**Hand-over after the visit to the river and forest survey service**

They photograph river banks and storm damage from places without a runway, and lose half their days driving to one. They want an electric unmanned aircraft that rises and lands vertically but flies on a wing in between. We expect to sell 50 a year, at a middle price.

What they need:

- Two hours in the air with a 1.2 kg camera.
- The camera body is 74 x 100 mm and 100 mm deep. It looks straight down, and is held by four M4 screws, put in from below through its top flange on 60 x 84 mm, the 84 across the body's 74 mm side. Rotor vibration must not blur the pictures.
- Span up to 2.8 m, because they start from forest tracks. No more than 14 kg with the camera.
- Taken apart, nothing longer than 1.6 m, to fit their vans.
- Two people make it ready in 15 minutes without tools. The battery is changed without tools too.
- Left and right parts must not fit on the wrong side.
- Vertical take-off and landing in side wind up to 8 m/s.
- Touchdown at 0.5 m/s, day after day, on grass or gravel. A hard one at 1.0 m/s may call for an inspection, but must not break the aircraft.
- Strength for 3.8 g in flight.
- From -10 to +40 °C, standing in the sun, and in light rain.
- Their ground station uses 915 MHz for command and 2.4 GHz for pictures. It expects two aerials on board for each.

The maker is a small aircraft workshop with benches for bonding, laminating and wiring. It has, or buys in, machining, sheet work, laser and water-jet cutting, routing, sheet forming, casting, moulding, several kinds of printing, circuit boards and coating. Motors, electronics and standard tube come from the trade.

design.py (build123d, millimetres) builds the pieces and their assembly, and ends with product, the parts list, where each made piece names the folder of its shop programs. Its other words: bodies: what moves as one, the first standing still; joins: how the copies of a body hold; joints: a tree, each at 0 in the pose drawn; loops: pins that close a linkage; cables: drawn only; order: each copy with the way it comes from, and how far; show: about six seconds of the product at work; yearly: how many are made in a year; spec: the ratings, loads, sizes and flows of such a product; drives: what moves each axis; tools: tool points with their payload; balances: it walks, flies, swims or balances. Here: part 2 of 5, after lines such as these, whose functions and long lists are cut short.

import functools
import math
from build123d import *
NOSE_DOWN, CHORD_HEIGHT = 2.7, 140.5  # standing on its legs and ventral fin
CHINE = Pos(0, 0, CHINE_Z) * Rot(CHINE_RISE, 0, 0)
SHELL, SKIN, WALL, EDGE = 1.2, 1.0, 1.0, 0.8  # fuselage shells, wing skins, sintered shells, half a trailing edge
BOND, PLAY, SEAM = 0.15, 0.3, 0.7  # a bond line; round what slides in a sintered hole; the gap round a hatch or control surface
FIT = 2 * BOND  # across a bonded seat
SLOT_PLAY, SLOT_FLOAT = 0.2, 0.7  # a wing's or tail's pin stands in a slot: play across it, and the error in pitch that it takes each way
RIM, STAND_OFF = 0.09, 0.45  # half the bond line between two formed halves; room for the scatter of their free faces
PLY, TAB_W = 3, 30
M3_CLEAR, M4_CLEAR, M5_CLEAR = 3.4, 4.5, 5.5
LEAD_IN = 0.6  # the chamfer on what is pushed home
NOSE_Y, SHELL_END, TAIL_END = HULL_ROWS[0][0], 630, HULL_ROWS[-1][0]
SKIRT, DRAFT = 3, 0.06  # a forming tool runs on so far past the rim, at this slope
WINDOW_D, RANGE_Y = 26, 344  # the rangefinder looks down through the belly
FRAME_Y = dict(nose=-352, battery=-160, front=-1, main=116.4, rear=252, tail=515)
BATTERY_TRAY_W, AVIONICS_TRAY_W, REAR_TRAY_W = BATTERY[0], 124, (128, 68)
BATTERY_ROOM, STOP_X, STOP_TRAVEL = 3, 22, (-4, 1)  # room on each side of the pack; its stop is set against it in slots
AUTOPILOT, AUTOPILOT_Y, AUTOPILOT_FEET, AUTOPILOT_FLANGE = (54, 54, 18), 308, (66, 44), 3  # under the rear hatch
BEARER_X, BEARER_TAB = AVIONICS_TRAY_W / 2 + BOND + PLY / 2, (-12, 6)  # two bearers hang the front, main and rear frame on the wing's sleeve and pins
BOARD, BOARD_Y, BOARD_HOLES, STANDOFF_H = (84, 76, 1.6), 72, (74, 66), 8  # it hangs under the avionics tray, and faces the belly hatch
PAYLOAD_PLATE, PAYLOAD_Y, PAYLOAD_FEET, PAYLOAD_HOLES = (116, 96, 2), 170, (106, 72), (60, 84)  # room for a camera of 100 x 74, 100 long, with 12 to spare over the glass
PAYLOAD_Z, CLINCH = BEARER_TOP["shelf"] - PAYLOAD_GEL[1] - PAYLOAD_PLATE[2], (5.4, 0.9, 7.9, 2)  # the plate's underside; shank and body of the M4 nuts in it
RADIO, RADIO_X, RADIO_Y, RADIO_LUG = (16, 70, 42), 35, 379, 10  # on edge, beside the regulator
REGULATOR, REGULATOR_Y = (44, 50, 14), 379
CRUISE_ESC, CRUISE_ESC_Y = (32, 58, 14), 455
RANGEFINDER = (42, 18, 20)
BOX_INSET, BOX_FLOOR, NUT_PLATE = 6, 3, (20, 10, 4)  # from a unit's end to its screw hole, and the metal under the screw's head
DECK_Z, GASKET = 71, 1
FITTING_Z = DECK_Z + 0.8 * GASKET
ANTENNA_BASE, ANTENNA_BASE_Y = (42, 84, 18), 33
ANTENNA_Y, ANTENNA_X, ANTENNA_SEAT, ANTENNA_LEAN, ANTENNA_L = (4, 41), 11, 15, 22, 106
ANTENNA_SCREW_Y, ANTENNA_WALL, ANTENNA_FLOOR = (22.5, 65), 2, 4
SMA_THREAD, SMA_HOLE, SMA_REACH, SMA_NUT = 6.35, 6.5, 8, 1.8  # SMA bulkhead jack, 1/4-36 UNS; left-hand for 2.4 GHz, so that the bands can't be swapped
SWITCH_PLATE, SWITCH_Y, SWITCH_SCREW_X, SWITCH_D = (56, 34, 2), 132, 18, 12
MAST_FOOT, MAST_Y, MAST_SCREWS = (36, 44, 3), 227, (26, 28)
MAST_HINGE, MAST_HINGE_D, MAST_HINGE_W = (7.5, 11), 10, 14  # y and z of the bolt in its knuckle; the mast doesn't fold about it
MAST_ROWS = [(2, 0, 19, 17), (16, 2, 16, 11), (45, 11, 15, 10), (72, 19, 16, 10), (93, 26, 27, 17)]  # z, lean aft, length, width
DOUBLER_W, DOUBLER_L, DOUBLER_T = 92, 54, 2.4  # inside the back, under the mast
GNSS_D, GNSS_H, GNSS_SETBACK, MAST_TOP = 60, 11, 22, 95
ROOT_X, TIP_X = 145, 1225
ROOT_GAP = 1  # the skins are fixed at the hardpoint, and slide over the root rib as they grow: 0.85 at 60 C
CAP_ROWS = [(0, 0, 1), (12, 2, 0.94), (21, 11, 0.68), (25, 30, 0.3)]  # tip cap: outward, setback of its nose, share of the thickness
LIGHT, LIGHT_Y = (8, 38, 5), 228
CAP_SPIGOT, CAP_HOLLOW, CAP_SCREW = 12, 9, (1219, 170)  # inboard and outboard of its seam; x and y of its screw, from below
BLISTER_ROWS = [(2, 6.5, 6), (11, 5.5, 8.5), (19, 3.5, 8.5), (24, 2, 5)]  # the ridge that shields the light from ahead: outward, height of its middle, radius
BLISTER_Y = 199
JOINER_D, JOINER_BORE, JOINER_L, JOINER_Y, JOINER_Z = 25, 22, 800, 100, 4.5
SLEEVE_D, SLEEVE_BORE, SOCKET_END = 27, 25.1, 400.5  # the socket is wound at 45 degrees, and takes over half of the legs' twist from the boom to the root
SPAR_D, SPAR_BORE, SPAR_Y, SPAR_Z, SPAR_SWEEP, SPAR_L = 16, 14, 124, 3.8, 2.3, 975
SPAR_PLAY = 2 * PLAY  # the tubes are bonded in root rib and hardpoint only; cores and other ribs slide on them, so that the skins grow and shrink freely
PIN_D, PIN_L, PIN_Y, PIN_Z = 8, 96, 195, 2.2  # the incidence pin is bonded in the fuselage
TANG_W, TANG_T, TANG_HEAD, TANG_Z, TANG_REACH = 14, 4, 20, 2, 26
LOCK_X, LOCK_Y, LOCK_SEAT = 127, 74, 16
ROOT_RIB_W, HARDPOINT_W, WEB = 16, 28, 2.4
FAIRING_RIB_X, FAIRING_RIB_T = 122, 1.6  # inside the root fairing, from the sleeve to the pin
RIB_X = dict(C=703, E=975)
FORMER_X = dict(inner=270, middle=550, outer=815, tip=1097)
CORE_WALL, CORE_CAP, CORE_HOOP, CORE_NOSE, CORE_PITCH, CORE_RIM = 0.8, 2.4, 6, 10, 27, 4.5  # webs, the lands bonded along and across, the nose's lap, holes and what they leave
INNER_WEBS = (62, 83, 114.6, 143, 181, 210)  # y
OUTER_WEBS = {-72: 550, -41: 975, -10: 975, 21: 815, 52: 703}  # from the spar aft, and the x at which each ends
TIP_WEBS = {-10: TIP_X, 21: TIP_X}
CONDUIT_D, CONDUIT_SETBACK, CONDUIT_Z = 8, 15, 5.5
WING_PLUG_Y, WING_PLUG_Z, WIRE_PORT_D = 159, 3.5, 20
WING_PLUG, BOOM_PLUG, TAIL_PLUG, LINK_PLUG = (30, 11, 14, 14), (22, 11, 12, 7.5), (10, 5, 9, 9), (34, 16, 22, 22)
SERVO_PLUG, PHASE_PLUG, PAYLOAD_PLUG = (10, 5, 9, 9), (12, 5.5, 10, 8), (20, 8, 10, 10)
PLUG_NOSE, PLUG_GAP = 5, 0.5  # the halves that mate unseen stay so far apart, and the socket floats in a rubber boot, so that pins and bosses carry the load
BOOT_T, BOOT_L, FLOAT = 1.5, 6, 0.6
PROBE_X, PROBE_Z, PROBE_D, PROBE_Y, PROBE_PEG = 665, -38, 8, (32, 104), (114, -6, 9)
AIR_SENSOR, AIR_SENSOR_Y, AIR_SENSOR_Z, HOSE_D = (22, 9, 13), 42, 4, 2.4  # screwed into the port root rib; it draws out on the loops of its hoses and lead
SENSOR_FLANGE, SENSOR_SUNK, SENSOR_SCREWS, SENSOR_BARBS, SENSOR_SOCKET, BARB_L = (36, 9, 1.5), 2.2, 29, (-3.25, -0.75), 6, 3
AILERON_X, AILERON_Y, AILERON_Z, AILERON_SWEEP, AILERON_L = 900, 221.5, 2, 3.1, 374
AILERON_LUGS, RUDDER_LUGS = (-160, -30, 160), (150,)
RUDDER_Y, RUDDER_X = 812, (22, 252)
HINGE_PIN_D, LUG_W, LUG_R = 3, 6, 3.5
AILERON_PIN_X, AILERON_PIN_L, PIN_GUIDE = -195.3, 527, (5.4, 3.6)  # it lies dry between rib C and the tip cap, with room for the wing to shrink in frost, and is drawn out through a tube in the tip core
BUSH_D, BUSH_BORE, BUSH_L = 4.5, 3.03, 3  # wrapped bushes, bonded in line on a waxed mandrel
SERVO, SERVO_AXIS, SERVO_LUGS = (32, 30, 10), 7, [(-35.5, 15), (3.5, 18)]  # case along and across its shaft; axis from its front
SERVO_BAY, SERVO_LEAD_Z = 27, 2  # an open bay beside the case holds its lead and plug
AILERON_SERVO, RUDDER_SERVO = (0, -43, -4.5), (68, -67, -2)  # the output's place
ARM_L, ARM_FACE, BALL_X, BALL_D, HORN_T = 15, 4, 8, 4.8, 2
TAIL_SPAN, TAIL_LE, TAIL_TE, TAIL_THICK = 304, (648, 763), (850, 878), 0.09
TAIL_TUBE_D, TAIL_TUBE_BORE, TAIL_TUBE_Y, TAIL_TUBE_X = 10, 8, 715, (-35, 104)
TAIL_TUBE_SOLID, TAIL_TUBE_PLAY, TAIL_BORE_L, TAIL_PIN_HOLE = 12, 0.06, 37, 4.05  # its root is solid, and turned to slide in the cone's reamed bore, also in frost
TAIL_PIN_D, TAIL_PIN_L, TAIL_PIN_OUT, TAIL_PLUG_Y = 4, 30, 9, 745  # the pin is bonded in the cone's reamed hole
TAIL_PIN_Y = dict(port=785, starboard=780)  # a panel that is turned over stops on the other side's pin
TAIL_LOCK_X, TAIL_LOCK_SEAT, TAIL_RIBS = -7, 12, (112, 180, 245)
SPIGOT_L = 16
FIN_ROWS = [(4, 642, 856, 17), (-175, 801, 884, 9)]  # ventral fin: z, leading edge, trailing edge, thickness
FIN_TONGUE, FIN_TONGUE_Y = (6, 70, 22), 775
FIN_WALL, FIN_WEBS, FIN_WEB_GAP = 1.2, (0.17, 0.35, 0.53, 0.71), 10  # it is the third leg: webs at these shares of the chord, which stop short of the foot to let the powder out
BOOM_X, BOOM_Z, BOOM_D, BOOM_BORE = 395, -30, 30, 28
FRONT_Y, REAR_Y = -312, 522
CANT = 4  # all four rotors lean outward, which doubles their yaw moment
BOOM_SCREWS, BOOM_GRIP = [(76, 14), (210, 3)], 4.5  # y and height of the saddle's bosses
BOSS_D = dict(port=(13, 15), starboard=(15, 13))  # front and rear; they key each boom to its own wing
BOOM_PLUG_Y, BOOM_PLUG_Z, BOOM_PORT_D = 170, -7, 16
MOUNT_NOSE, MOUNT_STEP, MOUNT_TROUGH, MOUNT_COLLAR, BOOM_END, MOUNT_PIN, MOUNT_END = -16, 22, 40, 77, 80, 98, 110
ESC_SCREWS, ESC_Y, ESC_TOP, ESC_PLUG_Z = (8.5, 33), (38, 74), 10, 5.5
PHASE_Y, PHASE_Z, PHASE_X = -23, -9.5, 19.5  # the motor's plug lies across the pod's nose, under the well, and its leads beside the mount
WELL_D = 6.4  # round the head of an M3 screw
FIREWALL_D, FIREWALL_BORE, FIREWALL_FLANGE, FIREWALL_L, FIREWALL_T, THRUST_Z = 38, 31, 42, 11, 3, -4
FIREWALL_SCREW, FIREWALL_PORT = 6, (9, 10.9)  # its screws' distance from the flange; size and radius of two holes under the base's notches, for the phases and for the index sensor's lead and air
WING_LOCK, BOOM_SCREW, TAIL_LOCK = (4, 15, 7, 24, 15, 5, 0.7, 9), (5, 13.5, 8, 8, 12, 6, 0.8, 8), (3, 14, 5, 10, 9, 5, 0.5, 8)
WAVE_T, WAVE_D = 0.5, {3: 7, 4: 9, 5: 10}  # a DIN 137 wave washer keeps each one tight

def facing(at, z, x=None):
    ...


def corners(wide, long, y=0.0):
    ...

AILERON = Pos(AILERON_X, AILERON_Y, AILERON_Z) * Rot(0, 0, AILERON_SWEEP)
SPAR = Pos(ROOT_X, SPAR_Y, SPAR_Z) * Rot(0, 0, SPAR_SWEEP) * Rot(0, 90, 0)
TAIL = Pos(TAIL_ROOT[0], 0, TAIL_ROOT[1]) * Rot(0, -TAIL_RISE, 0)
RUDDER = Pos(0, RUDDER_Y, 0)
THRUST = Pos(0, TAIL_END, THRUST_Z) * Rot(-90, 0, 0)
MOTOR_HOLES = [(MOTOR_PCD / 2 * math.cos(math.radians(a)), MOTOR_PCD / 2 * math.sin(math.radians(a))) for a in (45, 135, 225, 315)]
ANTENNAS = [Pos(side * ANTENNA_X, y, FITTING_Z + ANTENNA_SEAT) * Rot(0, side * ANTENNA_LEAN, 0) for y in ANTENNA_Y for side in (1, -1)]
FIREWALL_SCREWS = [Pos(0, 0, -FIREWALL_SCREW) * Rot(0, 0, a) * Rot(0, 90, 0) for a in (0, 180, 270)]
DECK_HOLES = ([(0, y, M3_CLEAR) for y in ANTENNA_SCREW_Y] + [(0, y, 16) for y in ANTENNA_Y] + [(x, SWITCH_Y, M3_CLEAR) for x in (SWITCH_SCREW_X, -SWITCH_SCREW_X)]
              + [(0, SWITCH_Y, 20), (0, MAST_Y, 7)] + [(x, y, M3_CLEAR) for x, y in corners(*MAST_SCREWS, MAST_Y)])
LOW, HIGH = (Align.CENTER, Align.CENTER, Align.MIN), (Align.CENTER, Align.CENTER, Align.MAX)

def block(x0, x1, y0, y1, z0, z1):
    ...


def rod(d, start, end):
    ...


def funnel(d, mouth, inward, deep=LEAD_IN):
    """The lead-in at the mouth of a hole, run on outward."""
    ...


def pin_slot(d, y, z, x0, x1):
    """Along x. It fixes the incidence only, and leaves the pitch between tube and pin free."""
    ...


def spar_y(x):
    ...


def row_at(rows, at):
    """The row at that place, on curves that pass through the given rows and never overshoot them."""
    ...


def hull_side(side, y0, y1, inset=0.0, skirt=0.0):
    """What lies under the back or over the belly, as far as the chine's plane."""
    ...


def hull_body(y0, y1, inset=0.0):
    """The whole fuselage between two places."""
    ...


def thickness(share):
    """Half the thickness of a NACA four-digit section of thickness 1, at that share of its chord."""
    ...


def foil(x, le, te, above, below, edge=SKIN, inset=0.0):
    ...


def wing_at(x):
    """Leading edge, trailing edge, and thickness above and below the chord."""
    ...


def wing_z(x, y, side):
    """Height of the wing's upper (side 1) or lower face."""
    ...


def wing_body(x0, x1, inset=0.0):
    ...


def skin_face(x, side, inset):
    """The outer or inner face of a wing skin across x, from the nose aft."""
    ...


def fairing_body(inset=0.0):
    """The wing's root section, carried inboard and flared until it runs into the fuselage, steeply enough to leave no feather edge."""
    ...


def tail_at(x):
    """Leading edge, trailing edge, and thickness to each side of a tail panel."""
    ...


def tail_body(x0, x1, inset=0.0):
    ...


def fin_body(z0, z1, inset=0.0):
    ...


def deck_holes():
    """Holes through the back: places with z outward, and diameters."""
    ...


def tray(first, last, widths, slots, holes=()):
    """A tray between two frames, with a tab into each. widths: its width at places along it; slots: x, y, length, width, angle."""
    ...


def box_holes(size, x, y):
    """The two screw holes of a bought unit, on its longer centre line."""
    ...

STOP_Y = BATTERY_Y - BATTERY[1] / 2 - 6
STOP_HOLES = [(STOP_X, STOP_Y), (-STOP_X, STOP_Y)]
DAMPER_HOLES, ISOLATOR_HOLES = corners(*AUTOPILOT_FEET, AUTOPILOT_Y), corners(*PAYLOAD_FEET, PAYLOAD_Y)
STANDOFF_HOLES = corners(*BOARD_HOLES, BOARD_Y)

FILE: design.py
UNIT_HOLES = box_holes(RADIO, RADIO_X, RADIO_Y) + box_holes(RADIO, -RADIO_X, RADIO_Y) + box_holes(REGULATOR, 0, REGULATOR_Y) + box_holes(CRUISE_ESC, 0, CRUISE_ESC_Y)
RANGE_HOLES = box_holes(RANGEFINDER, 0, RANGE_Y)


def make_battery_tray():
    lightening = [(x, y, 58, 26, 90) for x in (40, -40) for y in (-118, -46)] + [(0, -292, 70, 30, 90), (0, -208, 70, 26, 90)]  # a spanner reaches the stop's nuts through the last
    slots = [(x, y + sum(STOP_TRAVEL) / 2, STOP_TRAVEL[1] - STOP_TRAVEL[0] + M3_CLEAR, M3_CLEAR, 90) for x, y in STOP_HOLES]
    return tray("nose", "front", [(NOSE_Y, 52), (STOP_Y, BATTERY_TRAY_W), (0, BATTERY_TRAY_W)], lightening + slots)


def make_avionics_tray():
    lightening = [(0, 60, 70, 44, 90), (42, BOARD_Y, 44, 20, 90), (-42, BOARD_Y, 44, 20, 90)]  # the battery's leads rise through the first
    return tray("front", "main", [(NOSE_Y, AVIONICS_TRAY_W), (TAIL_END, AVIONICS_TRAY_W)], lightening, STANDOFF_HOLES)


def make_payload_shelf():
    wide = 2 * BEARER_X + PLY
    return tray("main", "rear", [(NOSE_Y, wide), (TAIL_END, wide)], [(0, 184, 104, 68, 90)], ISOLATOR_HOLES)


def make_rear_tray():
    lightening = [(0, AUTOPILOT_Y - 6, 56, 34, 90), (0, REGULATOR_Y, 40, 22, 0), (0, CRUISE_ESC_Y, 30, 20, 90), (38, 268, 22, 14, 0), (-11, 420, 32, 12, 0)]  # leads pass the last two
    return tray("rear", "tail", [(0, REAR_TRAY_W[0]), (TAIL_END, REAR_TRAY_W[1])], lightening, UNIT_HOLES + RANGE_HOLES + DAMPER_HOLES)


def make_nut_plate():
    """Bonded behind the rear tray and the shelf, so that units and gel mounts are screwed on from the hatch's side."""
    with BuildPart() as plate:
        with BuildSketch():
            RectangleRounded(*NUT_PLATE[:2], 2)
            Circle(1.5, mode=Mode.SUBTRACT)  # M3
        extrude(amount=NUT_PLATE[2])
    return plate.part


def make_battery_stop():
    with BuildPart() as stop:
        with BuildSketch():
            RectangleRounded(2 * STOP_X + 18, 12, 3)
            with Locations(*[(x, 0) for x, _ in STOP_HOLES]):
                Circle(M3_CLEAR / 2, mode=Mode.SUBTRACT)
        extrude(amount=2 * PLY)
    return stop.part


def make_payload_plate():
    wide, long, thick = PAYLOAD_PLATE
    with BuildPart() as plate:
        with BuildSketch():
            RectangleRounded(wide, long, 8)
            with Locations(*corners(*PAYLOAD_FEET)):
                Circle(M3_CLEAR / 2, mode=Mode.SUBTRACT)
            with Locations(*corners(*PAYLOAD_HOLES)):  # the payload is screwed on from below, into clinch nuts
                Circle(CLINCH[0] / 2, mode=Mode.SUBTRACT)
            RectangleRounded(wide - 40, long - 40, 12, mode=Mode.SUBTRACT)
        extrude(amount=thick)
    return plate.part


def make_power_board():
    with BuildPart() as board:
        with BuildSketch():
            RectangleRounded(*BOARD[:2], 3)
            with Locations(*corners(*BOARD_HOLES)):
                Circle(1.6, mode=Mode.SUBTRACT)
        extrude(amount=BOARD[2])
    return board.part


def make_antenna_base():
    """Its two roof faces lean outward, and carry the four jacks."""
    wide, long, high = ANTENNA_BASE
    slope = math.tan(math.radians(ANTENNA_LEAN))
    roof = lambda x: ANTENNA_SEAT + (ANTENNA_X - x) * slope
    front, back = ANTENNA_BASE_Y - long / 2, ANTENNA_BASE_Y + long / 2
    with BuildPart() as base:
        with BuildSketch(Plane.XZ.offset(-front)):
            half = [(wide / 2, 0), (wide / 2 - 3, roof(wide / 2 - 3)), (ANTENNA_X - (high - ANTENNA_SEAT) / slope, high)]
            Polygon(*half, *[(-x, z) for x, z in half[::-1]], align=None)
        extrude(amount=-long)
        with BuildSketch(Plane.YZ):
            Polygon((front, 0), (back, 0), (back - 2, 5), (back - 20, high + 1), (front + 6, high + 1), align=None)
        extrude(amount=wide, both=True, mode=Mode.INTERSECT)
        with BuildSketch():
            with Locations((0, ANTENNA_BASE_Y)):
                RectangleRounded(wide + 1, long + 1, 11)
        extrude(amount=high, mode=Mode.INTERSECT)
        inside = ANTENNA_WALL / math.cos(math.radians(ANTENNA_LEAN))
        for y in ANTENNA_Y:  # a room under each pair of jacks
            with BuildSketch(Plane.XZ.offset(-y)):
                Polygon((16.5, 0), (16, roof(16) - inside), (3, roof(3) - inside), (-3, roof(3) - inside), (-16, roof(16) - inside), (-16.5, 0), align=None)
            extrude(amount=6.5, both=True, mode=Mode.SUBTRACT)
        with Locations(*[Pos(0, 0, -FITTING_Z) * place for place in ANTENNAS]):
            Cylinder(SMA_HOLE / 2, 6, mode=Mode.SUBTRACT)
        with Locations(*[(0, y, high) for y in ANTENNA_SCREW_Y]):
            CounterBoreHole(M3_CLEAR / 2, WELL_D / 2, high - ANTENNA_FLOOR, high)
    return base.part


def make_switch_plate():
    wide, long, thick = SWITCH_PLATE
    with BuildPart() as plate:
        with BuildSketch():
            RectangleRounded(wide, long, 5)
            Circle(SWITCH_D / 2 + 0.1, mode=Mode.SUBTRACT)
            with GridLocations(2 * SWITCH_SCREW_X, 0, 2, 1):
                Circle(M3_CLEAR / 2, mode=Mode.SUBTRACT)
        extrude(amount=thick)
    return plate.part


def gasket(size, y, corner):
    """Under a fitting on the back, with the holes that the back has there."""
    with BuildPart() as sheet:
        with BuildSketch():
            RectangleRounded(*size[:2], corner)
            for across_x, along_y, d in DECK_HOLES:
                if abs(along_y - y) < size[1] / 2:
                    with Locations((across_x, along_y - y)):
                        Circle(d / 2, mode=Mode.SUBTRACT)
        extrude(amount=GASKET)
    return sheet.part


def make_antenna_gasket():
    return gasket(ANTENNA_BASE, ANTENNA_BASE_Y, 11)


def make_switch_gasket():
    return gasket(SWITCH_PLATE, SWITCH_Y, 5)


def make_mast_gasket():
    return gasket(MAST_FOOT, MAST_Y, 4)


MAST_KNUCKLE = Pos(0, *MAST_HINGE) * Rot(0, 90, 0)


def make_mast():
    wide, long, thick = MAST_FOOT
    with BuildPart() as mast:
        with BuildSketch():
            RectangleRounded(wide, long, 4)
        extrude(amount=thick)
        for z, lean, chord, width in MAST_ROWS:
            with BuildSketch(Plane.XY.offset(z)):
                with Locations((0, lean)):
                    Ellipse(chord / 2, width / 2, rotation=90)
        loft()
        with Locations((0, GNSS_SETBACK, MAST_TOP)):
            Cylinder(20, 3, align=HIGH)
        with Locations(MAST_KNUCKLE):
            Cylinder(MAST_HINGE_D / 2, MAST_HINGE_W)
            Hole(M3_CLEAR / 2)
        for z, lean in [(0, 0)] + [row[:2] for row in MAST_ROWS[1:-1]] + [(MAST_TOP, MAST_ROWS[-1][1])]:  # the way for the lead
            with BuildSketch(Plane.XY.offset(z)):
                with Locations((0, lean)):
                    Circle(3.2)
        loft(ruled=True, mode=Mode.SUBTRACT)
        with Locations(*[(x, y, thick) for x, y in corners(*MAST_SCREWS)]):
            Hole(M3_CLEAR / 2, thick)
    return mast.part


def make_mast_doubler():
    """It spreads a knock on the mast into the shoulders of the back and the rear frame."""
    y1, inset = FRAME_Y["rear"] - PLY / 2 - BOND, SHELL + BOND
    y0 = y1 - DOUBLER_L
    with BuildPart() as doubler:
        add(hull_side(1, y0 - 4, y1 + 4, inset))
        add(hull_side(1, y0 - 6, y1 + 6, inset + DOUBLER_T, SKIRT), mode=Mode.SUBTRACT)
        add(block(-DOUBLER_W / 2, DOUBLER_W / 2, y0, y1, 0, 120), mode=Mode.INTERSECT)
        add([place * rod(d + PLAY, (0, 0, -8), (0, 0, 1)) for place, d in deck_holes() if place.position.Y > y0], mode=Mode.SUBTRACT)
    return doubler.part


def pocket(size, depth):
    """The seat of a connector: from its mating face, depth along z."""
    return block(-(size[0] + FIT) / 2, (size[0] + FIT) / 2, -(size[1] + FIT) / 2, (size[1] + FIT) / 2, -math.copysign(1, depth), depth)


def floating_seat(size, depth):
    """The seat of a socket in its boot, which stops on a shoulder; behind it the socket has room to float."""
    return [pocket([side + 2 * BOOT_T for side in size], PLUG_GAP + BOOT_L), pocket([side + 2 * FLOAT for side in size], depth)]


WING_PLUG_AT = facing((ROOT_X, WING_PLUG_Y, WING_PLUG_Z), (-1, 0, 0), (0, 1, 0))
BOOM_PLUG_AT = facing((BOOM_X, BOOM_PLUG_Y, BOOM_PLUG_Z), (0, 0, 1), (0, 1, 0))
AIR_SENSOR_AT = facing((ROOT_X + SENSOR_SUNK, AIR_SENSOR_Y, AIR_SENSOR_Z), (1, 0, 0), (0, 1, 0))
TAIL_PLUG_AT = facing((0, TAIL_PLUG_Y, 0), (-1, 0, 0), (0, 1, 0))
SERVO_PLUG_AT = facing((-SERVO[0] - SERVO_BAY, 0, SERVO_LEAD_Z), (-1, 0, 0), (0, 1, 0))
PHASE_PLUG_AT = facing((0, PHASE_Y, PHASE_Z), (-1, 0, 0), (0, 0, 1))
ESC_PLUG_AT = facing((0, ESC_Y[1], ESC_PLUG_Z), (0, -1, 0), (1, 0, 0))
SENSOR_SCREWS_AT = [AIR_SENSOR_AT * Pos(side * SENSOR_SCREWS / 2, 0, 0) * Rot(180, 0, 0) for side in (1, -1)]
CAP_SCREW_AT = facing((*CAP_SCREW, wing_z(*CAP_SCREW, -1)), (0, 0, -1), (1, 0, 0))


@functools.cache
def make_port_fairing():
    """A rib behind the socket, and a post from it to the face, carry the leg's twist from the pin past the socket's window."""
    along = lambda d, y, z, x0=60: rod(d, (x0, y, z), (ROOT_X + 1, y, z))
    plug_x, plug_w, plug_h = ROOT_X - WING_PLUG[2], WING_PLUG[0] / 2 + BOOT_T, WING_PLUG[1] / 2 + BOOT_T
    tang_x = ROOT_X - TANG_REACH - 1
    with BuildPart() as room:
        add(fairing_body(WALL))
        add([along(SLEEVE_D + 4, JOINER_Y, JOINER_Z), block(ROOT_X - 22, ROOT_X, JOINER_Y - 8, JOINER_Y + 8, -30, JOINER_Z), along(PIN_D + 5, PIN_Y, PIN_Z),
             block(tang_x - 2, ROOT_X, LOCK_Y - TANG_W / 2 - 2, LOCK_Y + TANG_W / 2 + 2, TANG_Z - 4, TANG_Z + TANG_T + 3), rod(13, (LOCK_X, LOCK_Y, TANG_Z), (LOCK_X, LOCK_Y, 40)),
             block(plug_x, ROOT_X, WING_PLUG_Y - plug_w - 2, WING_PLUG_Y + plug_w + 2, WING_PLUG_Z - plug_h - 1.5, WING_PLUG_Z + plug_h + 1.5),
             block(FAIRING_RIB_X, FAIRING_RIB_X + FAIRING_RIB_T, JOINER_Y, PIN_Y, -40, 40), block(FAIRING_RIB_X, ROOT_X, PIN_Y - FAIRING_RIB_T / 2, PIN_Y + FAIRING_RIB_T / 2, -40, 40)], mode=Mode.SUBTRACT)
    with BuildPart() as fairing:
        add(fairing_body())
        add(room.part, mode=Mode.SUBTRACT)
        add(CHINE * hull_body(-90, 350, -BOND), mode=Mode.SUBTRACT)
        add([along(SLEEVE_D + FIT, JOINER_Y, JOINER_Z), along(PIN_D + FIT, PIN_Y, PIN_Z), *[WING_PLUG_AT * cut for cut in floating_seat(WING_PLUG, WING_PLUG[2] + 1)],
             block(tang_x, ROOT_X, LOCK_Y - TANG_W / 2 - SLOT_FLOAT, LOCK_Y + TANG_W / 2 + SLOT_FLOAT, TANG_Z - PLAY, TANG_Z + TANG_T + 0.05)], mode=Mode.SUBTRACT)
        add(rod(WIRE_PORT_D, (FAIRING_RIB_X - 1, WING_PLUG_Y, WING_PLUG_Z), (FAIRING_RIB_X + FAIRING_RIB_T + 1, WING_PLUG_Y, WING_PLUG_Z)), mode=Mode.SUBTRACT)
        with Locations((LOCK_X, LOCK_Y, LOCK_SEAT - WAVE_T)):
            Cylinder((WAVE_D[4] + PLAY) / 2, 20, align=LOW, mode=Mode.SUBTRACT)
            Cylinder(M4_CLEAR / 2, 24, align=HIGH, mode=Mode.SUBTRACT)
    return fairing.part


def mirrored(piece):
    with BuildPart() as other:
        add(piece.mirror(Plane.YZ))
    return other.part


def make_starboard_fairing():
    return mirrored(make_port_fairing())


FIREWALL_SEAT = 20  # the screws' heads bear so far from the thrust line


def make_tail_cone():
    """It carries the tail stubs, the fin's socket and the firewall."""
    fin = CHINE.inverse() * Pos(0, FIN_TONGUE_Y, 0)
    stubs = lambda *shapes: [side for port in shapes for side in (CHINE.inverse() * TAIL * port, (CHINE.inverse() * TAIL * port).mirror(Plane.YZ))]
    lock = lambda d, z0, z1: rod(d, (TAIL_LOCK_X, TAIL_TUBE_Y, z0), (TAIL_LOCK_X, TAIL_TUBE_Y, z1))
    wide, long, _ = FIN_TONGUE
    point = Solid.make_cone(TAIL_TUBE_D / 2, 0, 0.3 * TAIL_TUBE_D, Plane((-TAIL_BORE_L, TAIL_TUBE_Y, 0), z_dir=(-1, 0, 0)))
    plug_w, plug_h = (side / 2 + BOOT_T + 1.8 for side in TAIL_PLUG[:2])
    along = lambda d, y, x0: rod(d, (x0, y, 0), (1, y, 0))
    pins = lambda d, x0: [stubs(along(d, y, x0))[k] for k, y in enumerate(TAIL_PIN_Y.values())]
    with BuildPart() as room:
        add(hull_body(SHELL_END + 4, TAIL_END - FIREWALL_L, SHELL))
        add(hull_body(SHELL_END - SPIGOT_L - 1, SHELL_END + 8, 2 * SHELL + BOND))
        add(block(-50, 50, TAIL_TUBE_Y - WEB / 2, TAIL_TUBE_Y + WEB / 2, -6, 50), mode=Mode.SUBTRACT)  # the leads pass under this bulkhead
        add(pins(TAIL_PIN_D + 4, -22) + stubs(along(TAIL_TUBE_D + 5, TAIL_TUBE_Y, -TAIL_BORE_L - 6), block(-14, 1, TAIL_PLUG_Y - plug_w, TAIL_PLUG_Y + plug_w, -plug_h, plug_h),
                  lock(10, -9, 20)), mode=Mode.SUBTRACT)
        add(block(-50, 50, TAIL_PIN_Y["port"] - WEB / 2, TAIL_PIN_Y["port"] + WEB / 2, -50, 50).cut(rod(17, (0, 700, -9), (0, 850, -9))), mode=Mode.SUBTRACT)  # this one takes the fin's side load
        add(fin * block(-wide / 2 - 2, wide / 2 + 2, -long / 2 - 2, long / 2 + 2, -30, FIN_ROWS[0][0] - 4), mode=Mode.SUBTRACT)
    with BuildPart() as cone:
        add(hull_body(SHELL_END + 0.05, TAIL_END))
        add(hull_body(SHELL_END - SPIGOT_L, SHELL_END + 2, SHELL + BOND))
        add(stubs(tail_body(-26, -BOND), lock(9, 0, TAIL_LOCK_SEAT)))
        add(room.part, mode=Mode.SUBTRACT)
        add(pins(TAIL_PIN_HOLE, -24) + stubs(along(TAIL_TUBE_D, TAIL_TUBE_Y, -TAIL_BORE_L), point, funnel(TAIL_TUBE_D, (-BOND, TAIL_TUBE_Y, 0), (-1, 0, 0)),
                  *[TAIL_PLUG_AT * cut for cut in floating_seat(TAIL_PLUG, 20)], lock(M3_CLEAR, 0, TAIL_LOCK_SEAT + 3), lock(WAVE_D[3] + 2 * PLAY, TAIL_LOCK_SEAT, TAIL_LOCK_SEAT + 9)), mode=Mode.SUBTRACT)
        add(fin * block(-(wide + FIT) / 2, (wide + FIT) / 2, -(long + FIT) / 2, (long + FIT) / 2, -30, FIN_ROWS[0][0]), mode=Mode.SUBTRACT)
        with Locations(THRUST):
            Cylinder((FIREWALL_D + PLAY) / 2, FIREWALL_L + 1, align=HIGH, mode=Mode.SUBTRACT)
        with Locations(*[THRUST * place for place in FIREWALL_SCREWS]):
            Cylinder(M3_CLEAR / 2, 30, align=LOW, mode=Mode.SUBTRACT)
        with Locations(*[THRUST * place * Pos(0, 0, FIREWALL_SEAT + 0.5) for place in FIREWALL_SCREWS]):
            Cylinder(WELL_D / 2, 8, align=LOW, mode=Mode.SUBTRACT)
    return cone.part


def make_fin():
    (top, *_), (foot, *_) = FIN_ROWS
    wide, long, deep = FIN_TONGUE
    with BuildPart() as room:
        add(fin_body(top, foot + 2, FIN_WALL))
        add(block(-10, 10, FIN_TONGUE_Y - long / 2 - 1, FIN_TONGUE_Y + long / 2 + 1, top + 1, top - deep - 4), mode=Mode.SUBTRACT)
        with BuildSketch(Plane.YZ):
            for share in FIN_WEBS:
                ends = [(le + share * (te - le), z) for z in (top + 1, foot + FIN_WEB_GAP) for le, te, _ in [row_at(FIN_ROWS[::-1], z)]]
                Polygon(*[(y - WALL / 2, z) for y, z in ends], *[(y + WALL / 2, z) for y, z in ends[::-1]], align=None)
        extrude(amount=10, both=True, mode=Mode.SUBTRACT)
    with BuildPart() as fin:
        add(fin_body(top - 1, foot))
        add(room.part, mode=Mode.SUBTRACT)
        add(CHINE * hull_body(SHELL_END - 10, TAIL_END, -BOND), mode=Mode.SUBTRACT)
        with Locations((0, FIN_TONGUE_Y, top - 4)):
            Box(wide, long, deep - 3, align=HIGH)
    return fin.part

def make_fin_foot():
    """A rubber pad whose sole lies on the ground."""
    z, le, te, thick = FIN_ROWS[-1]
    ground = lambda y: -(CHORD_HEIGHT + y * math.sin(math.radians(NOSE_DOWN))) / math.cos(math.radians(NOSE_DOWN))
    with BuildPart() as foot:
        with BuildSketch(Plane.YZ):
            Polygon((le + 2, z), (le + 6, ground(le + 6)), (te - 6, ground(te - 6)), (te - 2, z), align=None)
        extrude(amount=3, both=True)
    return foot.part


def make_firewall():
    """A cup that plugs into the tail cone; the pusher motor is screwed to its floor."""
    port, radius = FIREWALL_PORT
    with BuildPart() as cup:
        with BuildSketch(Plane.XZ):
            Polygon((0, 0), (FIREWALL_BORE / 2, 0), (FIREWALL_BORE / 2, -FIREWALL_L), (FIREWALL_D / 2 - 0.5, -FIREWALL_L), (FIREWALL_D / 2, 0.5 - FIREWALL_L), (FIREWALL_D / 2, 0),
                    (FIREWALL_FLANGE / 2, 0), (FIREWALL_FLANGE / 2, FIREWALL_T), (0, FIREWALL_T), align=None)
        revolve(axis=Axis.Z)
        with Locations(*[(x, y, FIREWALL_T) for x, y in MOTOR_HOLES]):
            Hole(M3_CLEAR / 2, FIREWALL_T)
        with Locations((0, radius, FIREWALL_T), (0, -radius, FIREWALL_T)):
            Hole(port / 2, FIREWALL_T)
        with Locations(*FIREWALL_SCREWS):
            Cylinder(1.5, FIREWALL_D, align=LOW, mode=Mode.SUBTRACT)  # M3
    return cup.part


# ---------------------------------------------------------------- control surfaces

def aileron_at(x):
    """Radius of the nose, and the trailing edge's y and z, at x along the hinge."""
    at = (AILERON * Pos(x, 0, 0)).position
    return (wing_z(at.X, at.Y, 1) - wing_z(at.X, at.Y, -1)) / 2, wing_at(at.X)[1] - at.Y, -AILERON_Z


def rudder_at(x):
    le, te, half, _ = tail_at(x)
    share = (RUDDER_Y - le) / (te - le)
    return 2 * half * thickness(share) + SKIN * share, te - RUDDER_Y, 0


def flap_body(section, x0, x1, inset=0.0):
    """A round nose about the hinge line, and two faces that run to the trailing edge."""
    rings = []
    for x in (x0, x1):
        r, te, z = section(x)
        r, te, edge = r - inset, te - inset * 9, EDGE - inset * 0.4
        upper, lower = Vector(x, 0.12 * r, 0.993 * r), Vector(x, 0.12 * r, -0.993 * r)
        corner = [lower, Vector(x, te, z * (1 - inset * 0.2) - edge), Vector(x, te, z * (1 - inset * 0.2) + edge), upper]
        rings.append(Wire([Edge.make_three_point_arc(upper, (x, -r, 0), lower), *(Edge.make_line(a, b) for a, b in zip(corner, corner[1:]))]))
    return Solid.make_loft(rings, ruled=True)


def cove(section, x0, x1, gap=SEAM):
    """The room in which a control surface swings."""
    r0, r1 = section(x0)[0], section(x1)[0]
    return [Solid.make_cone(r0 + gap, r1 + gap, x1 - x0, Plane((x0, 0, 0), z_dir=(1, 0, 0))), block(x0, x1, -0.7 * max(r0, r1), 90, -30, 30)]


def hinge_lug(x, reach):
    """A lug that stands out from the fixed part, round the hinge pin."""
    with BuildPart() as lug:
        with BuildSketch(Plane.YZ.offset(x)):
            Circle(LUG_R)
            Rectangle(reach, 2 * LUG_R, align=(Align.MAX, Align.CENTER))
        extrude(amount=LUG_W / 2, both=True)
    return lug.part


def beside(lug):
    """Where the bush begins that lies outboard of a lug."""
    return lug + LUG_W / 2 + PLAY


AILERON_BUSHES, LUG_BUSHES = [beside(lug) for lug in AILERON_LUGS], [lug + LUG_W / 2 - BUSH_L for lug in AILERON_LUGS]
RUDDER_BUSHES = [RUDDER_X[0] + SEAM, beside(RUDDER_LUGS[0]), RUDDER_X[1] - SEAM - BUSH_L]


def flap(section, x0, x1, lugs, bushes, horn_x):
    """A hollow control surface, open at both ends, with a block at each end and each lug, seats for its bushes, and a slot for its horn."""
    with BuildPart() as room:
        add(flap_body(section, x0 - 1, x1 + 1, 0.9))
        add([block(x - 8, x + 8, -20, LUG_R + 1.8, -20, 20) for x in (x0 - 2, *lugs, x1 + 2)] + [block(horn_x - 4, horn_x + 2, -20, 90, -20, 20)], mode=Mode.SUBTRACT)
    with BuildPart() as surface:
        add(flap_body(section, x0, x1))
        add(room.part, mode=Mode.SUBTRACT)
        for x in lugs:
            with BuildSketch(Plane.YZ.offset(x)):
                Circle(LUG_R + 0.5)
                Polygon((1.4, LUG_R + 0.1), (-12, 14), (-12, -14), (1.4, -LUG_R - 0.1), align=None)
            extrude(amount=(LUG_W + 2 * PLAY) / 2, both=True, mode=Mode.SUBTRACT)
        add([rod(HINGE_PIN_D + PLAY, (x0 - 1, 0, 0), (x1 + 1, 0, 0)), block(horn_x - HORN_T - BOND, horn_x + BOND, 3.5 - BOND, 16 + BOND, -20, 1 + BOND)], mode=Mode.SUBTRACT)
        add([rod(BUSH_D + FIT, (x - BOND, 0, 0), (x + BUSH_L + BOND, 0, 0)) for x in bushes], mode=Mode.SUBTRACT)
    return surface.part


@functools.cache
def make_port_aileron():
    return flap(aileron_at, -AILERON_L / 2, AILERON_L / 2, AILERON_LUGS, AILERON_BUSHES, AILERON_SERVO[0] + ARM_FACE)


def make_starboard_aileron():
    return mirrored(make_port_aileron())


@functools.cache
def make_port_ruddervator():
    return flap(rudder_at, RUDDER_X[0] + SEAM, RUDDER_X[1] - SEAM, RUDDER_LUGS, RUDDER_BUSHES, RUDDER_SERVO[0] + ARM_FACE)


def make_starboard_ruddervator():
    return mirrored(make_port_ruddervator())


def make_horn():
    """In its own x, y, from the hinge line."""
    with BuildPart() as horn:
        with BuildSketch():
            Polygon((3.5, 1), (3.5, -7.5), (-2.2, -ARM_L + 2.7), (1.6, -ARM_L - 3.1), (16, -6), (16, 1), align=None)
            with Locations((0, -ARM_L)):
                Circle(3.6)
                Circle(1, mode=Mode.SUBTRACT)  # M2
        extrude(amount=HORN_T)
    return horn.part


def servo_seat():
    """The pocket for a servo, its lugs, screws, arm and plug, from its output; it opens downward."""
    long, wide, thick = SERVO
    cuts = [block(-long - 0.2, 0.2, -SERVO_AXIS - 0.2, wide - SERVO_AXIS + 0.2, -20, thick / 2 + 0.1), block(0, ARM_FACE + 3.5, -SERVO_AXIS - 0.2, 10, -20, thick / 2 - 0.5),
            block(-long - SERVO_BAY, -long + 1, -SERVO_AXIS - 0.2, SERVO_AXIS + 0.2, -20, thick / 2 + 0.1)]
    for x, y in SERVO_LUGS:
        cuts += [block(x - 3.8, x + 3.8, y - 3.4, y + 3.4, -20, 1), rod(1.7, (x, y, 0), (x, y, 6.6))]
    return cuts


def servo_blocks(top, end):
    """What surrounds that pocket; it runs on by end past the plug's bay."""
    long, wide, _ = SERVO
    return [block(-long - 9, ARM_FACE + 5.5, -SERVO_AXIS - 2, wide - SERVO_AXIS + 2, -20, top), block(-long - SERVO_BAY - end, -long, -SERVO_AXIS - 2, SERVO_AXIS + 2, -20, top)]


# ---------------------------------------------------------------- wing

NOTCH_L = AILERON_L + 2 * SEAM
NOTCH_Y = -0.7 * aileron_at(-NOTCH_L / 2)[0]
HINGE_SPAR_Y = -14


@functools.cache
def skin_openings(side):
    """What is routed out of the port wing's upper (side 1) or lower skin."""
    long, wide, _ = SERVO
    bay, front, rear = -long - SERVO_BAY - 0.6, -SERVO_AXIS - 0.6, wide - SERVO_AXIS + 0.6
    with BuildSketch() as servo_opening:
        Polygon((bay, front), (8, front), (8, rear), (-long - 8, rear), (-long - 8, -front), (bay, -front), align=None)
        fillet(servo_opening.vertices(), 1.6)
    with BuildSketch() as plan:
        with Locations(Pos(AILERON_X, AILERON_Y) * Rot(0, 0, AILERON_SWEEP)):
            with Locations((0, NOTCH_Y + 40)):
                RectangleRounded(NOTCH_L + 1, 80, 1.6)
            if side < 0:
                with Locations(AILERON_SERVO[:2]):
                    add(servo_opening.sketch)
        with Locations(*[(BOOM_X, y) for y, _ in BOOM_SCREWS]):
            Circle((WAVE_D[5] if side > 0 else max(BOSS_D["port"])) / 2 + 0.6)
        if side < 0:
            with Locations((BOOM_X, BOOM_PLUG_Y)):
                RectangleRounded(BOOM_PLUG[1] + 2 * BOOT_T + 2, BOOM_PLUG[0] + 2 * BOOT_T + 2, 2)
            with Locations((PROBE_X, PROBE_PEG[0])):
                Circle((PROBE_PEG[2] + FIT) / 2)  # for the air probe on the port side; a drain hole on the other
            with Locations(CAP_SCREW):
                Circle((M3_CLEAR + 0.2) / 2)
    return plan.sketch


@functools.cache
def skin(side):
    sections = []
    for x in (ROOT_X + ROOT_GAP + (TIP_X - ROOT_X - ROOT_GAP) * k / 11 for k in range(12)):
        outer, inner = skin_face(x, side, 0), skin_face(x, side, SKIN)
        edge, land = outer @ 1, inner @ 1
        corner = [edge, Vector(x, edge.Y, 0), Vector(x, land.Y, 0), land]
        sections.append(Wire([outer, *(Edge.make_line(a, b) for a, b in zip(corner, corner[1:])), inner, Edge.make_line(inner @ 0, outer @ 0)]))
    with BuildPart() as sheet:
        add(Solid.make_loft(sections))
        split(bisect_by=Plane((0, 0, side * RIM), z_dir=(0, 0, side)))
        extrude(skin_openings(side), amount=40, both=True, mode=Mode.SUBTRACT)
    return sheet.part


def make_port_upper_skin():
    return skin(1)


def make_port_lower_skin():
    return skin(-1)


def make_starboard_upper_skin():
    return mirrored(skin(1))


def make_starboard_lower_skin():
    return mirrored(skin(-1))


def wing_depth(x, y):
    return wing_z(x, y, 1) - wing_z(x, y, -1)


def wing_middle(x, y):
    return (wing_z(x, y, 1) + wing_z(x, y, -1)) / 2


def spar_holes(x):
    """For the tubes and leads that pass a rib or former: y, z and diameter."""
    if x < SOCKET_END:
        return [(spar_y(x), SPAR_Z, SPAR_D + SPAR_PLAY), (JOINER_Y, JOINER_Z, SLEEVE_D + SPAR_PLAY)]
    return [(spar_y(x), SPAR_Z, SPAR_D + SPAR_PLAY), (spar_y(x) + CONDUIT_SETBACK, CONDUIT_Z, CONDUIT_D)]


def rib(name):
    """A plywood rib in its own x, y: the wing's y and z."""
    x = RIB_X[name]
    le, te, *_ = wing_at(x)
    chord = te - le
    in_notch = abs(x - AILERON_X) < NOTCH_L / 2
    end = (AILERON * Pos(x - AILERON_X - PLY / 2, HINGE_SPAR_Y - 0.1, 0)).position.Y if in_notch else te - 0.07 * chord
    holes = spar_holes(x)
    first, last = le + 0.09 * chord, min(y - d / 2 for y, _, d in holes) - 5
    with BuildPart() as plate:
        with BuildSketch():
            add(Plane.YZ.offset(x + PLY / 2).to_local_coords(Face(foil(x + PLY / 2, *wing_at(x + PLY / 2), inset=SKIN + BOND))))
            with Locations((end, 0)):
                Rectangle(100, 100, align=(Align.MIN, Align.CENTER), mode=Mode.SUBTRACT)
            for y, z, d in holes:
                with Locations((y, z)):
                    Circle(d / 2, mode=Mode.SUBTRACT)
            with Locations(((first + last) / 2, wing_middle(x, first + 12))):
                SlotOverall(last - first, round(wing_depth(x, first + 6) - 10), mode=Mode.SUBTRACT)
        extrude(amount=PLY, dir=(0, 0, 1))
    return plate.part


def make_rib_c():
    return rib("C")


def make_rib_e():
    return rib("E")


CORE_X = dict(inner=(ROOT_X + ROOT_RIB_W + ROOT_GAP, BOOM_X - HARDPOINT_W / 2 - BOND), middle=(BOOM_X + HARDPOINT_W / 2 + BOND, RIB_X["C"] - PLY / 2 - BOND),
              outer=(RIB_X["C"] + PLY / 2 + BOND, RIB_X["E"] - PLY / 2 - BOND), tip=(RIB_X["E"] + PLY / 2 + BOND, TIP_X - CAP_SPIGOT - PLAY))


def web_holes(x0, x1):
    """The x of each hole in a web, between a rib and a former."""
    count = round((x1 - x0) / CORE_PITCH)
    return [x0 + (x1 - x0) * (k + 0.5) / count for k in range(count)]


@functools.cache
def core(name):
    """Webs along the span, a former across its middle and at each end, and a nose strip. The outer ones space the ribs that they lie between."""
    (x0, x1), former, inset = CORE_X[name], FORMER_X[name], SKIN + BOND
    if name == "inner":
        webs = [(lambda x, y=y: y, x1 + 2) for y in INNER_WEBS]
    else:
        webs = [(lambda x, aft=aft: spar_y(x) + aft, end) for aft, end in (TIP_WEBS if name == "tip" else OUTER_WEBS).items() if end >= former]
    strip = lambda y, end, wide: Wire.make_polygon([(x, y(x) + way * wide / 2, -30) for x, way in ((x0 - 2, -1), (end, -1), (end, 1), (x0 - 2, 1))])
    slabs = lambda wide: [Solid.extrude(Face(strip(y, end, wide)), (0, 0, 60)) for y, end in webs]
    nose = lambda x: wing_at(x)[0] + CORE_NOSE
    with BuildPart() as room:
        add(wing_body(x0 + 2 * CORE_WALL, x1 - 2 * CORE_WALL, inset + CORE_WALL))
        add([*slabs(CORE_WALL), block(former - CORE_WALL, former + CORE_WALL, 0, 300, -30, 30)], mode=Mode.SUBTRACT)
    with BuildPart() as bays:  # where the skins lie free
        with BuildSketch():
            for a, b in ((x0 + CORE_HOOP, former - CORE_HOOP / 2), (former + CORE_HOOP / 2, x1 - CORE_HOOP)):
                Polygon((a, nose(a)), (b, nose(b)), (b, 300), (a, 300), align=None)
        extrude(amount=29, both=True)
        add(slabs(CORE_CAP), mode=Mode.SUBTRACT)
    with BuildPart() as part:
        add(wing_body(x0, x1, inset))
        add(room.part, mode=Mode.SUBTRACT)
        add(bays.part, mode=Mode.SUBTRACT)
        add(block(x0, x1, wing_at(x0)[1] - (14 if name == "tip" else 20), 300, -30, 30), mode=Mode.SUBTRACT)
        if name in ("outer", "tip"):
            add(AILERON * block(-200, NOTCH_L / 2 + SEAM, HINGE_SPAR_Y - BOND, 90, -30, 30), mode=Mode.SUBTRACT)
        if name == "tip":
            first, last = former - AILERON_X, x1 - AILERON_X - CORE_WALL / 2
            add(AILERON * rod(PIN_GUIDE[0], (first, 0, 0), (last, 0, 0)))
            add(AILERON * rod(PIN_GUIDE[1], (first - 2, 0, 0), (last + 2, 0, 0)), mode=Mode.SUBTRACT)
        holes = [(x, y(x), min(round(wing_depth(x, y(x)) - 2 * (inset + CORE_RIM)), CORE_PITCH - 6)) for x in web_holes(x0, former) + web_holes(former, x1) for y, end in webs if x < end]
        add([rod(d, (x, y - 1, wing_middle(x, y)), (x, y + 1, wing_middle(x, y))) for x, y, d in holes if d > 5], mode=Mode.SUBTRACT)
        for x in (x0, former, x1):
            edges = [nose(x)] + [y(x) for y, end in webs if end >= x]
            with BuildSketch(Plane.YZ.offset(x)):
                for y, z, d in spar_holes(x):
                    with Locations((y, z)):
                        Circle(d / 2)
                for a, b in zip(edges, edges[1:]):  # a window in each other cell, which the hoses and leads pass
                    top, bottom = (min(side * wing_z(x, y, side) for y in (a + 2, b - 2)) - inset - 2 for side in (1, -1))
                    if b - a - 2 > top + bottom > 5.5 and not any(a < y < b for y, _, _ in spar_holes(x)):
                        with Locations(((a + b) / 2, (top - bottom) / 2)):
                            RectangleRounded(b - a - 2, top + bottom, 2.5)
            extrude(amount=CORE_HOOP / 2, both=True, mode=Mode.SUBTRACT)
    return part.part


def make_port_inner_core():
    return core("inner")


def make_port_middle_core():
    return core("middle")


def make_port_outer_core():
    return core("outer")


def make_port_tip_core():
    return core("tip")


def make_starboard_inner_core():
    return mirrored(core("inner"))


def make_starboard_middle_core():
    return mirrored(core("middle"))


def make_starboard_outer_core():
    return mirrored(core("outer"))


def make_starboard_tip_core():
    return mirrored(core("tip"))


def sintered_rib(x0, x1, web, bosses, holes):
    """A rib with a flange for the skins, a web at that x, and bosses round the spar and the joiner's socket."""
    socket = lambda d, end=x1 + 2: rod(d, (x0 - 2, JOINER_Y, JOINER_Z), (end, JOINER_Y, JOINER_Z))
    spar = lambda d: SPAR * rod(d, (0, 0, x0 - ROOT_X - 3), (0, 0, x1 - ROOT_X + 3))
    with BuildPart() as room:
        add(wing_body(x0 - 1, x1 + 1, SKIN + BOND + 1.2))
        add([block(web - WEB / 2 - 2 * (web < x0 + WEB), web + WEB / 2, 0, 300, -30, 30), socket(SLEEVE_D + 3, SOCKET_END + WEB), spar(SPAR_D + 3), *bosses,
             block(x0 - 2, min(x1 + 2, SOCKET_END + WEB), JOINER_Y - 9, JOINER_Y + 9, -30, 30), block(x0 - 2, min(x1 + 2, SOCKET_END + WEB), JOINER_Y, spar_y(x0), -1, 9)], mode=Mode.SUBTRACT)
    with BuildPart() as part:
        add(wing_body(x0, x1, SKIN + BOND))
        add(room.part, mode=Mode.SUBTRACT)
        add([socket(SLEEVE_D + FIT, SOCKET_END + 0.1), socket(JOINER_BORE - 4), spar(SPAR_D + FIT), block(x0 - 1, x1 + 1, wing_at(x0)[1] - 14, 300, -30, 30), *holes], mode=Mode.SUBTRACT)
    return part.part


@functools.cache
def make_port_root_rib():
    """It is solid from the joiner's socket to the pin, and carries the leg's twist past the plug."""
    x1 = ROOT_X + ROOT_RIB_W
    bosses = [rod(PIN_D + 5, (ROOT_X, PIN_Y, PIN_Z), (x1 + 2, PIN_Y, PIN_Z)), block(ROOT_X, x1 + 2, JOINER_Y, PIN_Y, -30, 30),
              block(ROOT_X, x1 - 4, LOCK_Y - TANG_HEAD / 2, LOCK_Y + TANG_HEAD / 2, TANG_Z - 2.5, TANG_Z + TANG_T + 2.5),
              AIR_SENSOR_AT * pocket([size + 2.6 for size in SENSOR_FLANGE], 9)]
    holes = [pin_slot(PIN_D, PIN_Y, PIN_Z, ROOT_X - 1, x1 - 1.5), WING_PLUG_AT * pocket(WING_PLUG, -ROOT_RIB_W - 1), AIR_SENSOR_AT * pocket(AIR_SENSOR, ROOT_RIB_W),
             AIR_SENSOR_AT * Pos(0, 0, -SENSOR_SUNK) * pocket(SENSOR_FLANGE, SENSOR_SUNK + SENSOR_FLANGE[2]), *[place * rod(1.7, (0, 0, 0), (0, 0, -10)) for place in SENSOR_SCREWS_AT],
             block(ROOT_X - 1, x1, LOCK_Y - (TANG_W + FIT) / 2, LOCK_Y + (TANG_W + FIT) / 2, TANG_Z - BOND, TANG_Z + TANG_T + BOND)]
    return sintered_rib(ROOT_X, x1, ROOT_X + WEB / 2, bosses, holes)


def make_starboard_root_rib():
    return mirrored(make_port_root_rib())


def hardpoint(side):
    """The rib that the boom's saddle is screwed to, drawn to port with that side's sockets."""
    x0, x1 = BOOM_X - HARDPOINT_W / 2, BOOM_X + HARDPOINT_W / 2
    wide, high, long = BOOM_PLUG[0] / 2 + BOOT_T + 1.6, BOOM_PLUG[1] / 2 + BOOT_T + 1.6, BOOM_PLUG[2] + PLUG_GAP + FLOAT
    conduit = spar_y(BOOM_X) + CONDUIT_SETBACK + 1
    bosses = [block(BOOM_X - high, BOOM_X + high, BOOM_PLUG_Y - wide, BOOM_PLUG_Y + wide, -30, BOOM_PLUG_Z + long + 2)]
    holes = [*[BOOM_PLUG_AT * cut for cut in floating_seat(BOOM_PLUG, long)], BOOM_PLUG_AT * pocket([size + 2 * BOOT_T for size in BOOM_PLUG], -10),
             rod(CONDUIT_D, (x0, conduit, CONDUIT_Z), (x1, conduit, CONDUIT_Z)), rod(14, (x0, 57, 4), (x1, 57, 4)),
             block(x0, BOOM_X, BOOM_PLUG_Y - 8, BOOM_PLUG_Y + 8, BOOM_PLUG_Z + PLUG_GAP + BOOT_L, BOOM_PLUG_Z + long)]
    for (y, z), d, slack in zip(BOOM_SCREWS, BOSS_D[side], (0, 2 * PLAY)):  # the front boss locates the saddle; the rear one lies in a slot, for the scatter of their distance
        with BuildSketch(Plane.XY.offset(z)) as seat:
            with Locations((BOOM_X, y)):
                SlotOverall(d + PLAY + slack, d + PLAY, rotation=90) if slack else Circle((d + PLAY) / 2)
        bosses += [rod(d + 5, (BOOM_X, y, -30), (BOOM_X, y, 30))]
        holes += [Solid.extrude(seat.sketch.face(), (0, 0, -40)), rod(M5_CLEAR + slack, (BOOM_X, y, -30), (BOOM_X, y, 30)),
                  rod(WAVE_D[5] + PLAY + slack, (BOOM_X, y, z + BOOM_GRIP - WAVE_T), (BOOM_X, y, 40))]
    return sintered_rib(x0, x1, BOOM_X, bosses, holes)


def make_port_hardpoint():
    return hardpoint("port")


def make_starboard_hardpoint():
    return mirrored(hardpoint("starboard"))


def make_tang():
    """Its head lies behind the root rib; the wing's locking screw goes into its tip."""
    with BuildPart() as tang:
        with BuildSketch():
            with Locations(((ROOT_RIB_W - TANG_REACH) / 2, 0)):
                RectangleRounded(ROOT_RIB_W + TANG_REACH, TANG_W, 3)
            with Locations((ROOT_RIB_W - 2, 0)):
                Rectangle(4, TANG_HEAD)
            with Locations((LOCK_X - ROOT_X, 0)):
                Circle(WING_LOCK[0] / 2, mode=Mode.SUBTRACT)  # M4
        extrude(amount=TANG_T)
    return tang.part


@functools.cache
def make_port_hinge_spar():
    """It closes the wing ahead of the aileron, and carries the hinge lugs; from the hinge line."""
    x0, x1 = -NOTCH_L / 2, NOTCH_L / 2
    inside = AILERON.inverse() * wing_body(AILERON_X - 200, AILERON_X + 200, SKIN + BOND)
    with BuildPart() as spar:
        add(block(x0, x1, HINGE_SPAR_Y, -8, -20, 20))
        add(inside, mode=Mode.INTERSECT)
        add(cove(aileron_at, x0 - 1, x1 + 1)[0], mode=Mode.SUBTRACT)
        add(Solid.make_loft([Wire.make_polygon([(x, y, z * (aileron_at(x)[0] - 1.6)) for y, z in ((-20, -1), (-10.2, -1), (-10.2, 1), (-20, 1))]) for x in (x0 + 2, x1 - 2)], ruled=True), mode=Mode.SUBTRACT)
        add([hinge_lug(x, -HINGE_SPAR_Y - 0.5) for x in AILERON_LUGS])
        add([rod(HINGE_PIN_D + PLAY, (x0, 0, 0), (x1, 0, 0)), *[rod(BUSH_D + FIT, (x - BOND, 0, 0), (x + BUSH_L + 1, 0, 0)) for x in LUG_BUSHES]], mode=Mode.SUBTRACT)
    return spar.part


def make_starboard_hinge_spar():
    return mirrored(make_port_hinge_spar())


@functools.cache
def make_port_servo_frame():
    """Bonded on the lower skin round the servo's opening; from the servo's output."""
    inside = (AILERON * Pos(AILERON_SERVO)).inverse() * wing_body(AILERON_X - 200, AILERON_X + 200, SKIN + BOND)
    with BuildPart() as part:
        add(servo_blocks(7.6, SERVO_PLUG[2]))
        add(inside, mode=Mode.INTERSECT)
        add(servo_seat() + [block(-SERVO[0] + 4, -4, -SERVO_AXIS + 4, SERVO[1] - SERVO_AXIS - 4, 0, 10), SERVO_PLUG_AT * pocket(SERVO_PLUG, SERVO_PLUG[2] + 1)], mode=Mode.SUBTRACT)
    return part.part


def make_starboard_servo_frame():
    return mirrored(make_port_servo_frame())


LIGHT_X = TIP_X + CAP_ROWS[-1][0] - LIGHT[0]


@functools.cache
def make_port_tip_cap():
    """One screw holds it; with the cap off, pliers reach the aileron's pin."""
    le, te, above, below = wing_at(TIP_X)
    spigot = lambda *rows: Solid.make_loft([foil(TIP_X + out, le, te, above, below, inset=SKIN + BOND + inset) for out, inset in rows], ruled=True)
    with BuildPart() as cap:
        add(Solid.make_loft([foil(TIP_X + 0.05 + out, le + back, te, above * share, below * share) for out, back, share in CAP_ROWS]))
        add(Solid.make_loft([Wire.make_circle(r, Plane((TIP_X + out, BLISTER_Y, z), x_dir=(0, 0, -1), z_dir=(1, 0, 0))) for out, z, r in BLISTER_ROWS]))
        add(spigot((-CAP_SPIGOT, PLAY), (2 - CAP_SPIGOT, 0), (1, 0)))
        add(spigot((-CAP_SPIGOT - 1, 1.2), (CAP_HOLLOW, 1.2)).cut(CAP_SCREW_AT * rod(8.4, (0, 0, 0), (0, 0, -30))), mode=Mode.SUBTRACT)
        add([CAP_SCREW_AT * rod(4, (0, 0, 0), (0, 0, -7.4)), block(TIP_X - CAP_SPIGOT - 1, TIP_X, te - 14, te, -9, 9), block(LIGHT_X - 0.1, LIGHT_X + 20, LIGHT_Y - LIGHT[1] / 2 - BOND, LIGHT_Y + LIGHT[1] / 2 + BOND, -20, 20),
             rod(4, (TIP_X + 5, LIGHT_Y - 12, 2), (LIGHT_X + 1, LIGHT_Y - 12, 2))], mode=Mode.SUBTRACT)
    return cap.part


def make_starboard_tip_cap():
    return mirrored(make_port_tip_cap())


def make_probe_mast():
    """It carries the air probe under the port wing; the probe's two hoses pass up through its peg."""
    y, top, d = PROBE_PEG
    with BuildPart() as mast:
        for z, middle, chord in ((-5, 106, 56), (-22, 106, 48), (PROBE_Z + 2, 105, 36), (PROBE_Z - 5.6, 103, 26)):
            with BuildSketch(Plane.XY.offset(z)):
                with Locations((PROBE_X, middle)):
                    Ellipse(chord / 2, 6.5, rotation=90)
        loft()
        add(wing_body(PROBE_X - 20, PROBE_X + 20, -STAND_OFF), mode=Mode.SUBTRACT)
        add(rod(d, (PROBE_X, y, -16), (PROBE_X, y, top)))
        add([rod(PROBE_D + FIT, (PROBE_X, PROBE_Y[0], PROBE_Z), (PROBE_X, PROBE_Y[1], PROBE_Z)), rod(5.8, (PROBE_X, y, -20), (PROBE_X, y, top)),
             block(PROBE_X - 2.2, PROBE_X + 2.2, PROBE_Y[1] - 1, y + 2.8, PROBE_Z - 2.8, -18)], mode=Mode.SUBTRACT)
    return mast.part


# ---------------------------------------------------------------- tails

@functools.cache
def tail_panel(side):
    """Drawn to port with that side's slot for the pin."""
    pin_y = TAIL_PIN_Y[side]
    along = lambda d, y, x1: rod(d, (-1, y, 0), (x1, y, 0))
    servo = RUDDER * Pos(RUDDER_SERVO)
    le, te, half, _ = tail_at(TAIL_SPAN)
    plug = TAIL_PLUG[0] / 2 + 1.6
    with BuildPart() as room:
        add(tail_body(WEB, TAIL_SPAN - 2, 0.9))
        add([block(0, RUDDER_X[1] + 9, RUDDER_Y - 7.2, 900, -20, 20), along(TAIL_TUBE_D + 2.6, TAIL_TUBE_Y, TAIL_TUBE_X[1] + 9), along(TAIL_PIN_D + 4.5, pin_y, TAIL_PIN_OUT + 4),
             *[servo * part for part in servo_blocks(20, 1.5)], block(0, TAIL_PLUG[3], TAIL_PLUG_Y - plug, TAIL_PLUG_Y + plug, -20, 20),
             *[block(x, x + 1, 600, 900, -20, 20) for x in TAIL_RIBS]], mode=Mode.SUBTRACT)
    with BuildPart() as panel:
        add(tail_body(0, TAIL_SPAN))
        add(Solid.make_loft([foil(TAIL_SPAN, le, te, half, half), foil(TAIL_SPAN + 4, le + 5, te, half * 0.45, half * 0.45)], ruled=True))
        add(room.part, mode=Mode.SUBTRACT)
        add([RUDDER * cut for cut in cove(rudder_at, *RUDDER_X)], mode=Mode.SUBTRACT)
        add([RUDDER * hinge_lug(x, 7) for x in RUDDER_LUGS])
        add([along(TAIL_TUBE_D + FIT, TAIL_TUBE_Y, TAIL_TUBE_X[1]), pin_slot(TAIL_PIN_D, pin_y, 0, -1, TAIL_PIN_OUT + 2), along(HINGE_PIN_D + FIT, RUDDER_Y, RUDDER_X[1] + 7),
             TAIL_PLUG_AT * pocket(TAIL_PLUG, -TAIL_PLUG[3] - 1), *[servo * cut for cut in servo_seat()],
             along(7, 685, 4), along(6, 770, 4), *[rod(5, (x - 1, y, 0), (x + 2, y, 0)) for x in TAIL_RIBS for y in (765, 790)],
             rod(5, (TAIL_RIBS[0] - 1, 740, 0), (TAIL_RIBS[0] + 2, 740, 0))], mode=Mode.SUBTRACT)  # the last ones let the powder out
    return panel.part


def make_port_tail_panel():
    return tail_panel("port")


def make_starboard_tail_panel():
    return mirrored(tail_panel("starboard"))


def make_tail_tube():
    """Along z. The tail's locking screw goes into its solid root, and clamps it against the top of the cone's bore."""
    (x0, x1), r, fit = TAIL_TUBE_X, TAIL_TUBE_D / 2, (TAIL_TUBE_D - TAIL_TUBE_PLAY) / 2
    with BuildPart() as tube:
        with BuildSketch(Plane.XZ):
            Polygon((0, x0), (fit - LEAD_IN, x0), (fit, x0 + LEAD_IN), (fit, 1), (r, 1), (r, x1), (TAIL_TUBE_BORE / 2, x1), (TAIL_TUBE_BORE / 2, TAIL_TUBE_SOLID),
                    (0, TAIL_TUBE_SOLID - 0.3 * TAIL_TUBE_BORE), align=None)
        revolve(axis=Axis.Z)
        with Locations(Pos(0, 0, TAIL_LOCK_X) * Rot(0, 90, 0)):
            Hole(TAIL_LOCK[0] / 2)  # M3
    return tube.part


# ---------------------------------------------------------------- booms

BOOM_Y = (FRONT_Y + BOOM_END, REAR_Y - BOOM_END)
MOUNT_PINS = [Pos(0, y, 0) * Rot(0, CANT, 0) for y in (FRONT_Y + MOUNT_PIN, REAR_Y - MOUNT_PIN)]
PIN_SEAT = -16.5  # under the pod, where the mount's pinning screw bears
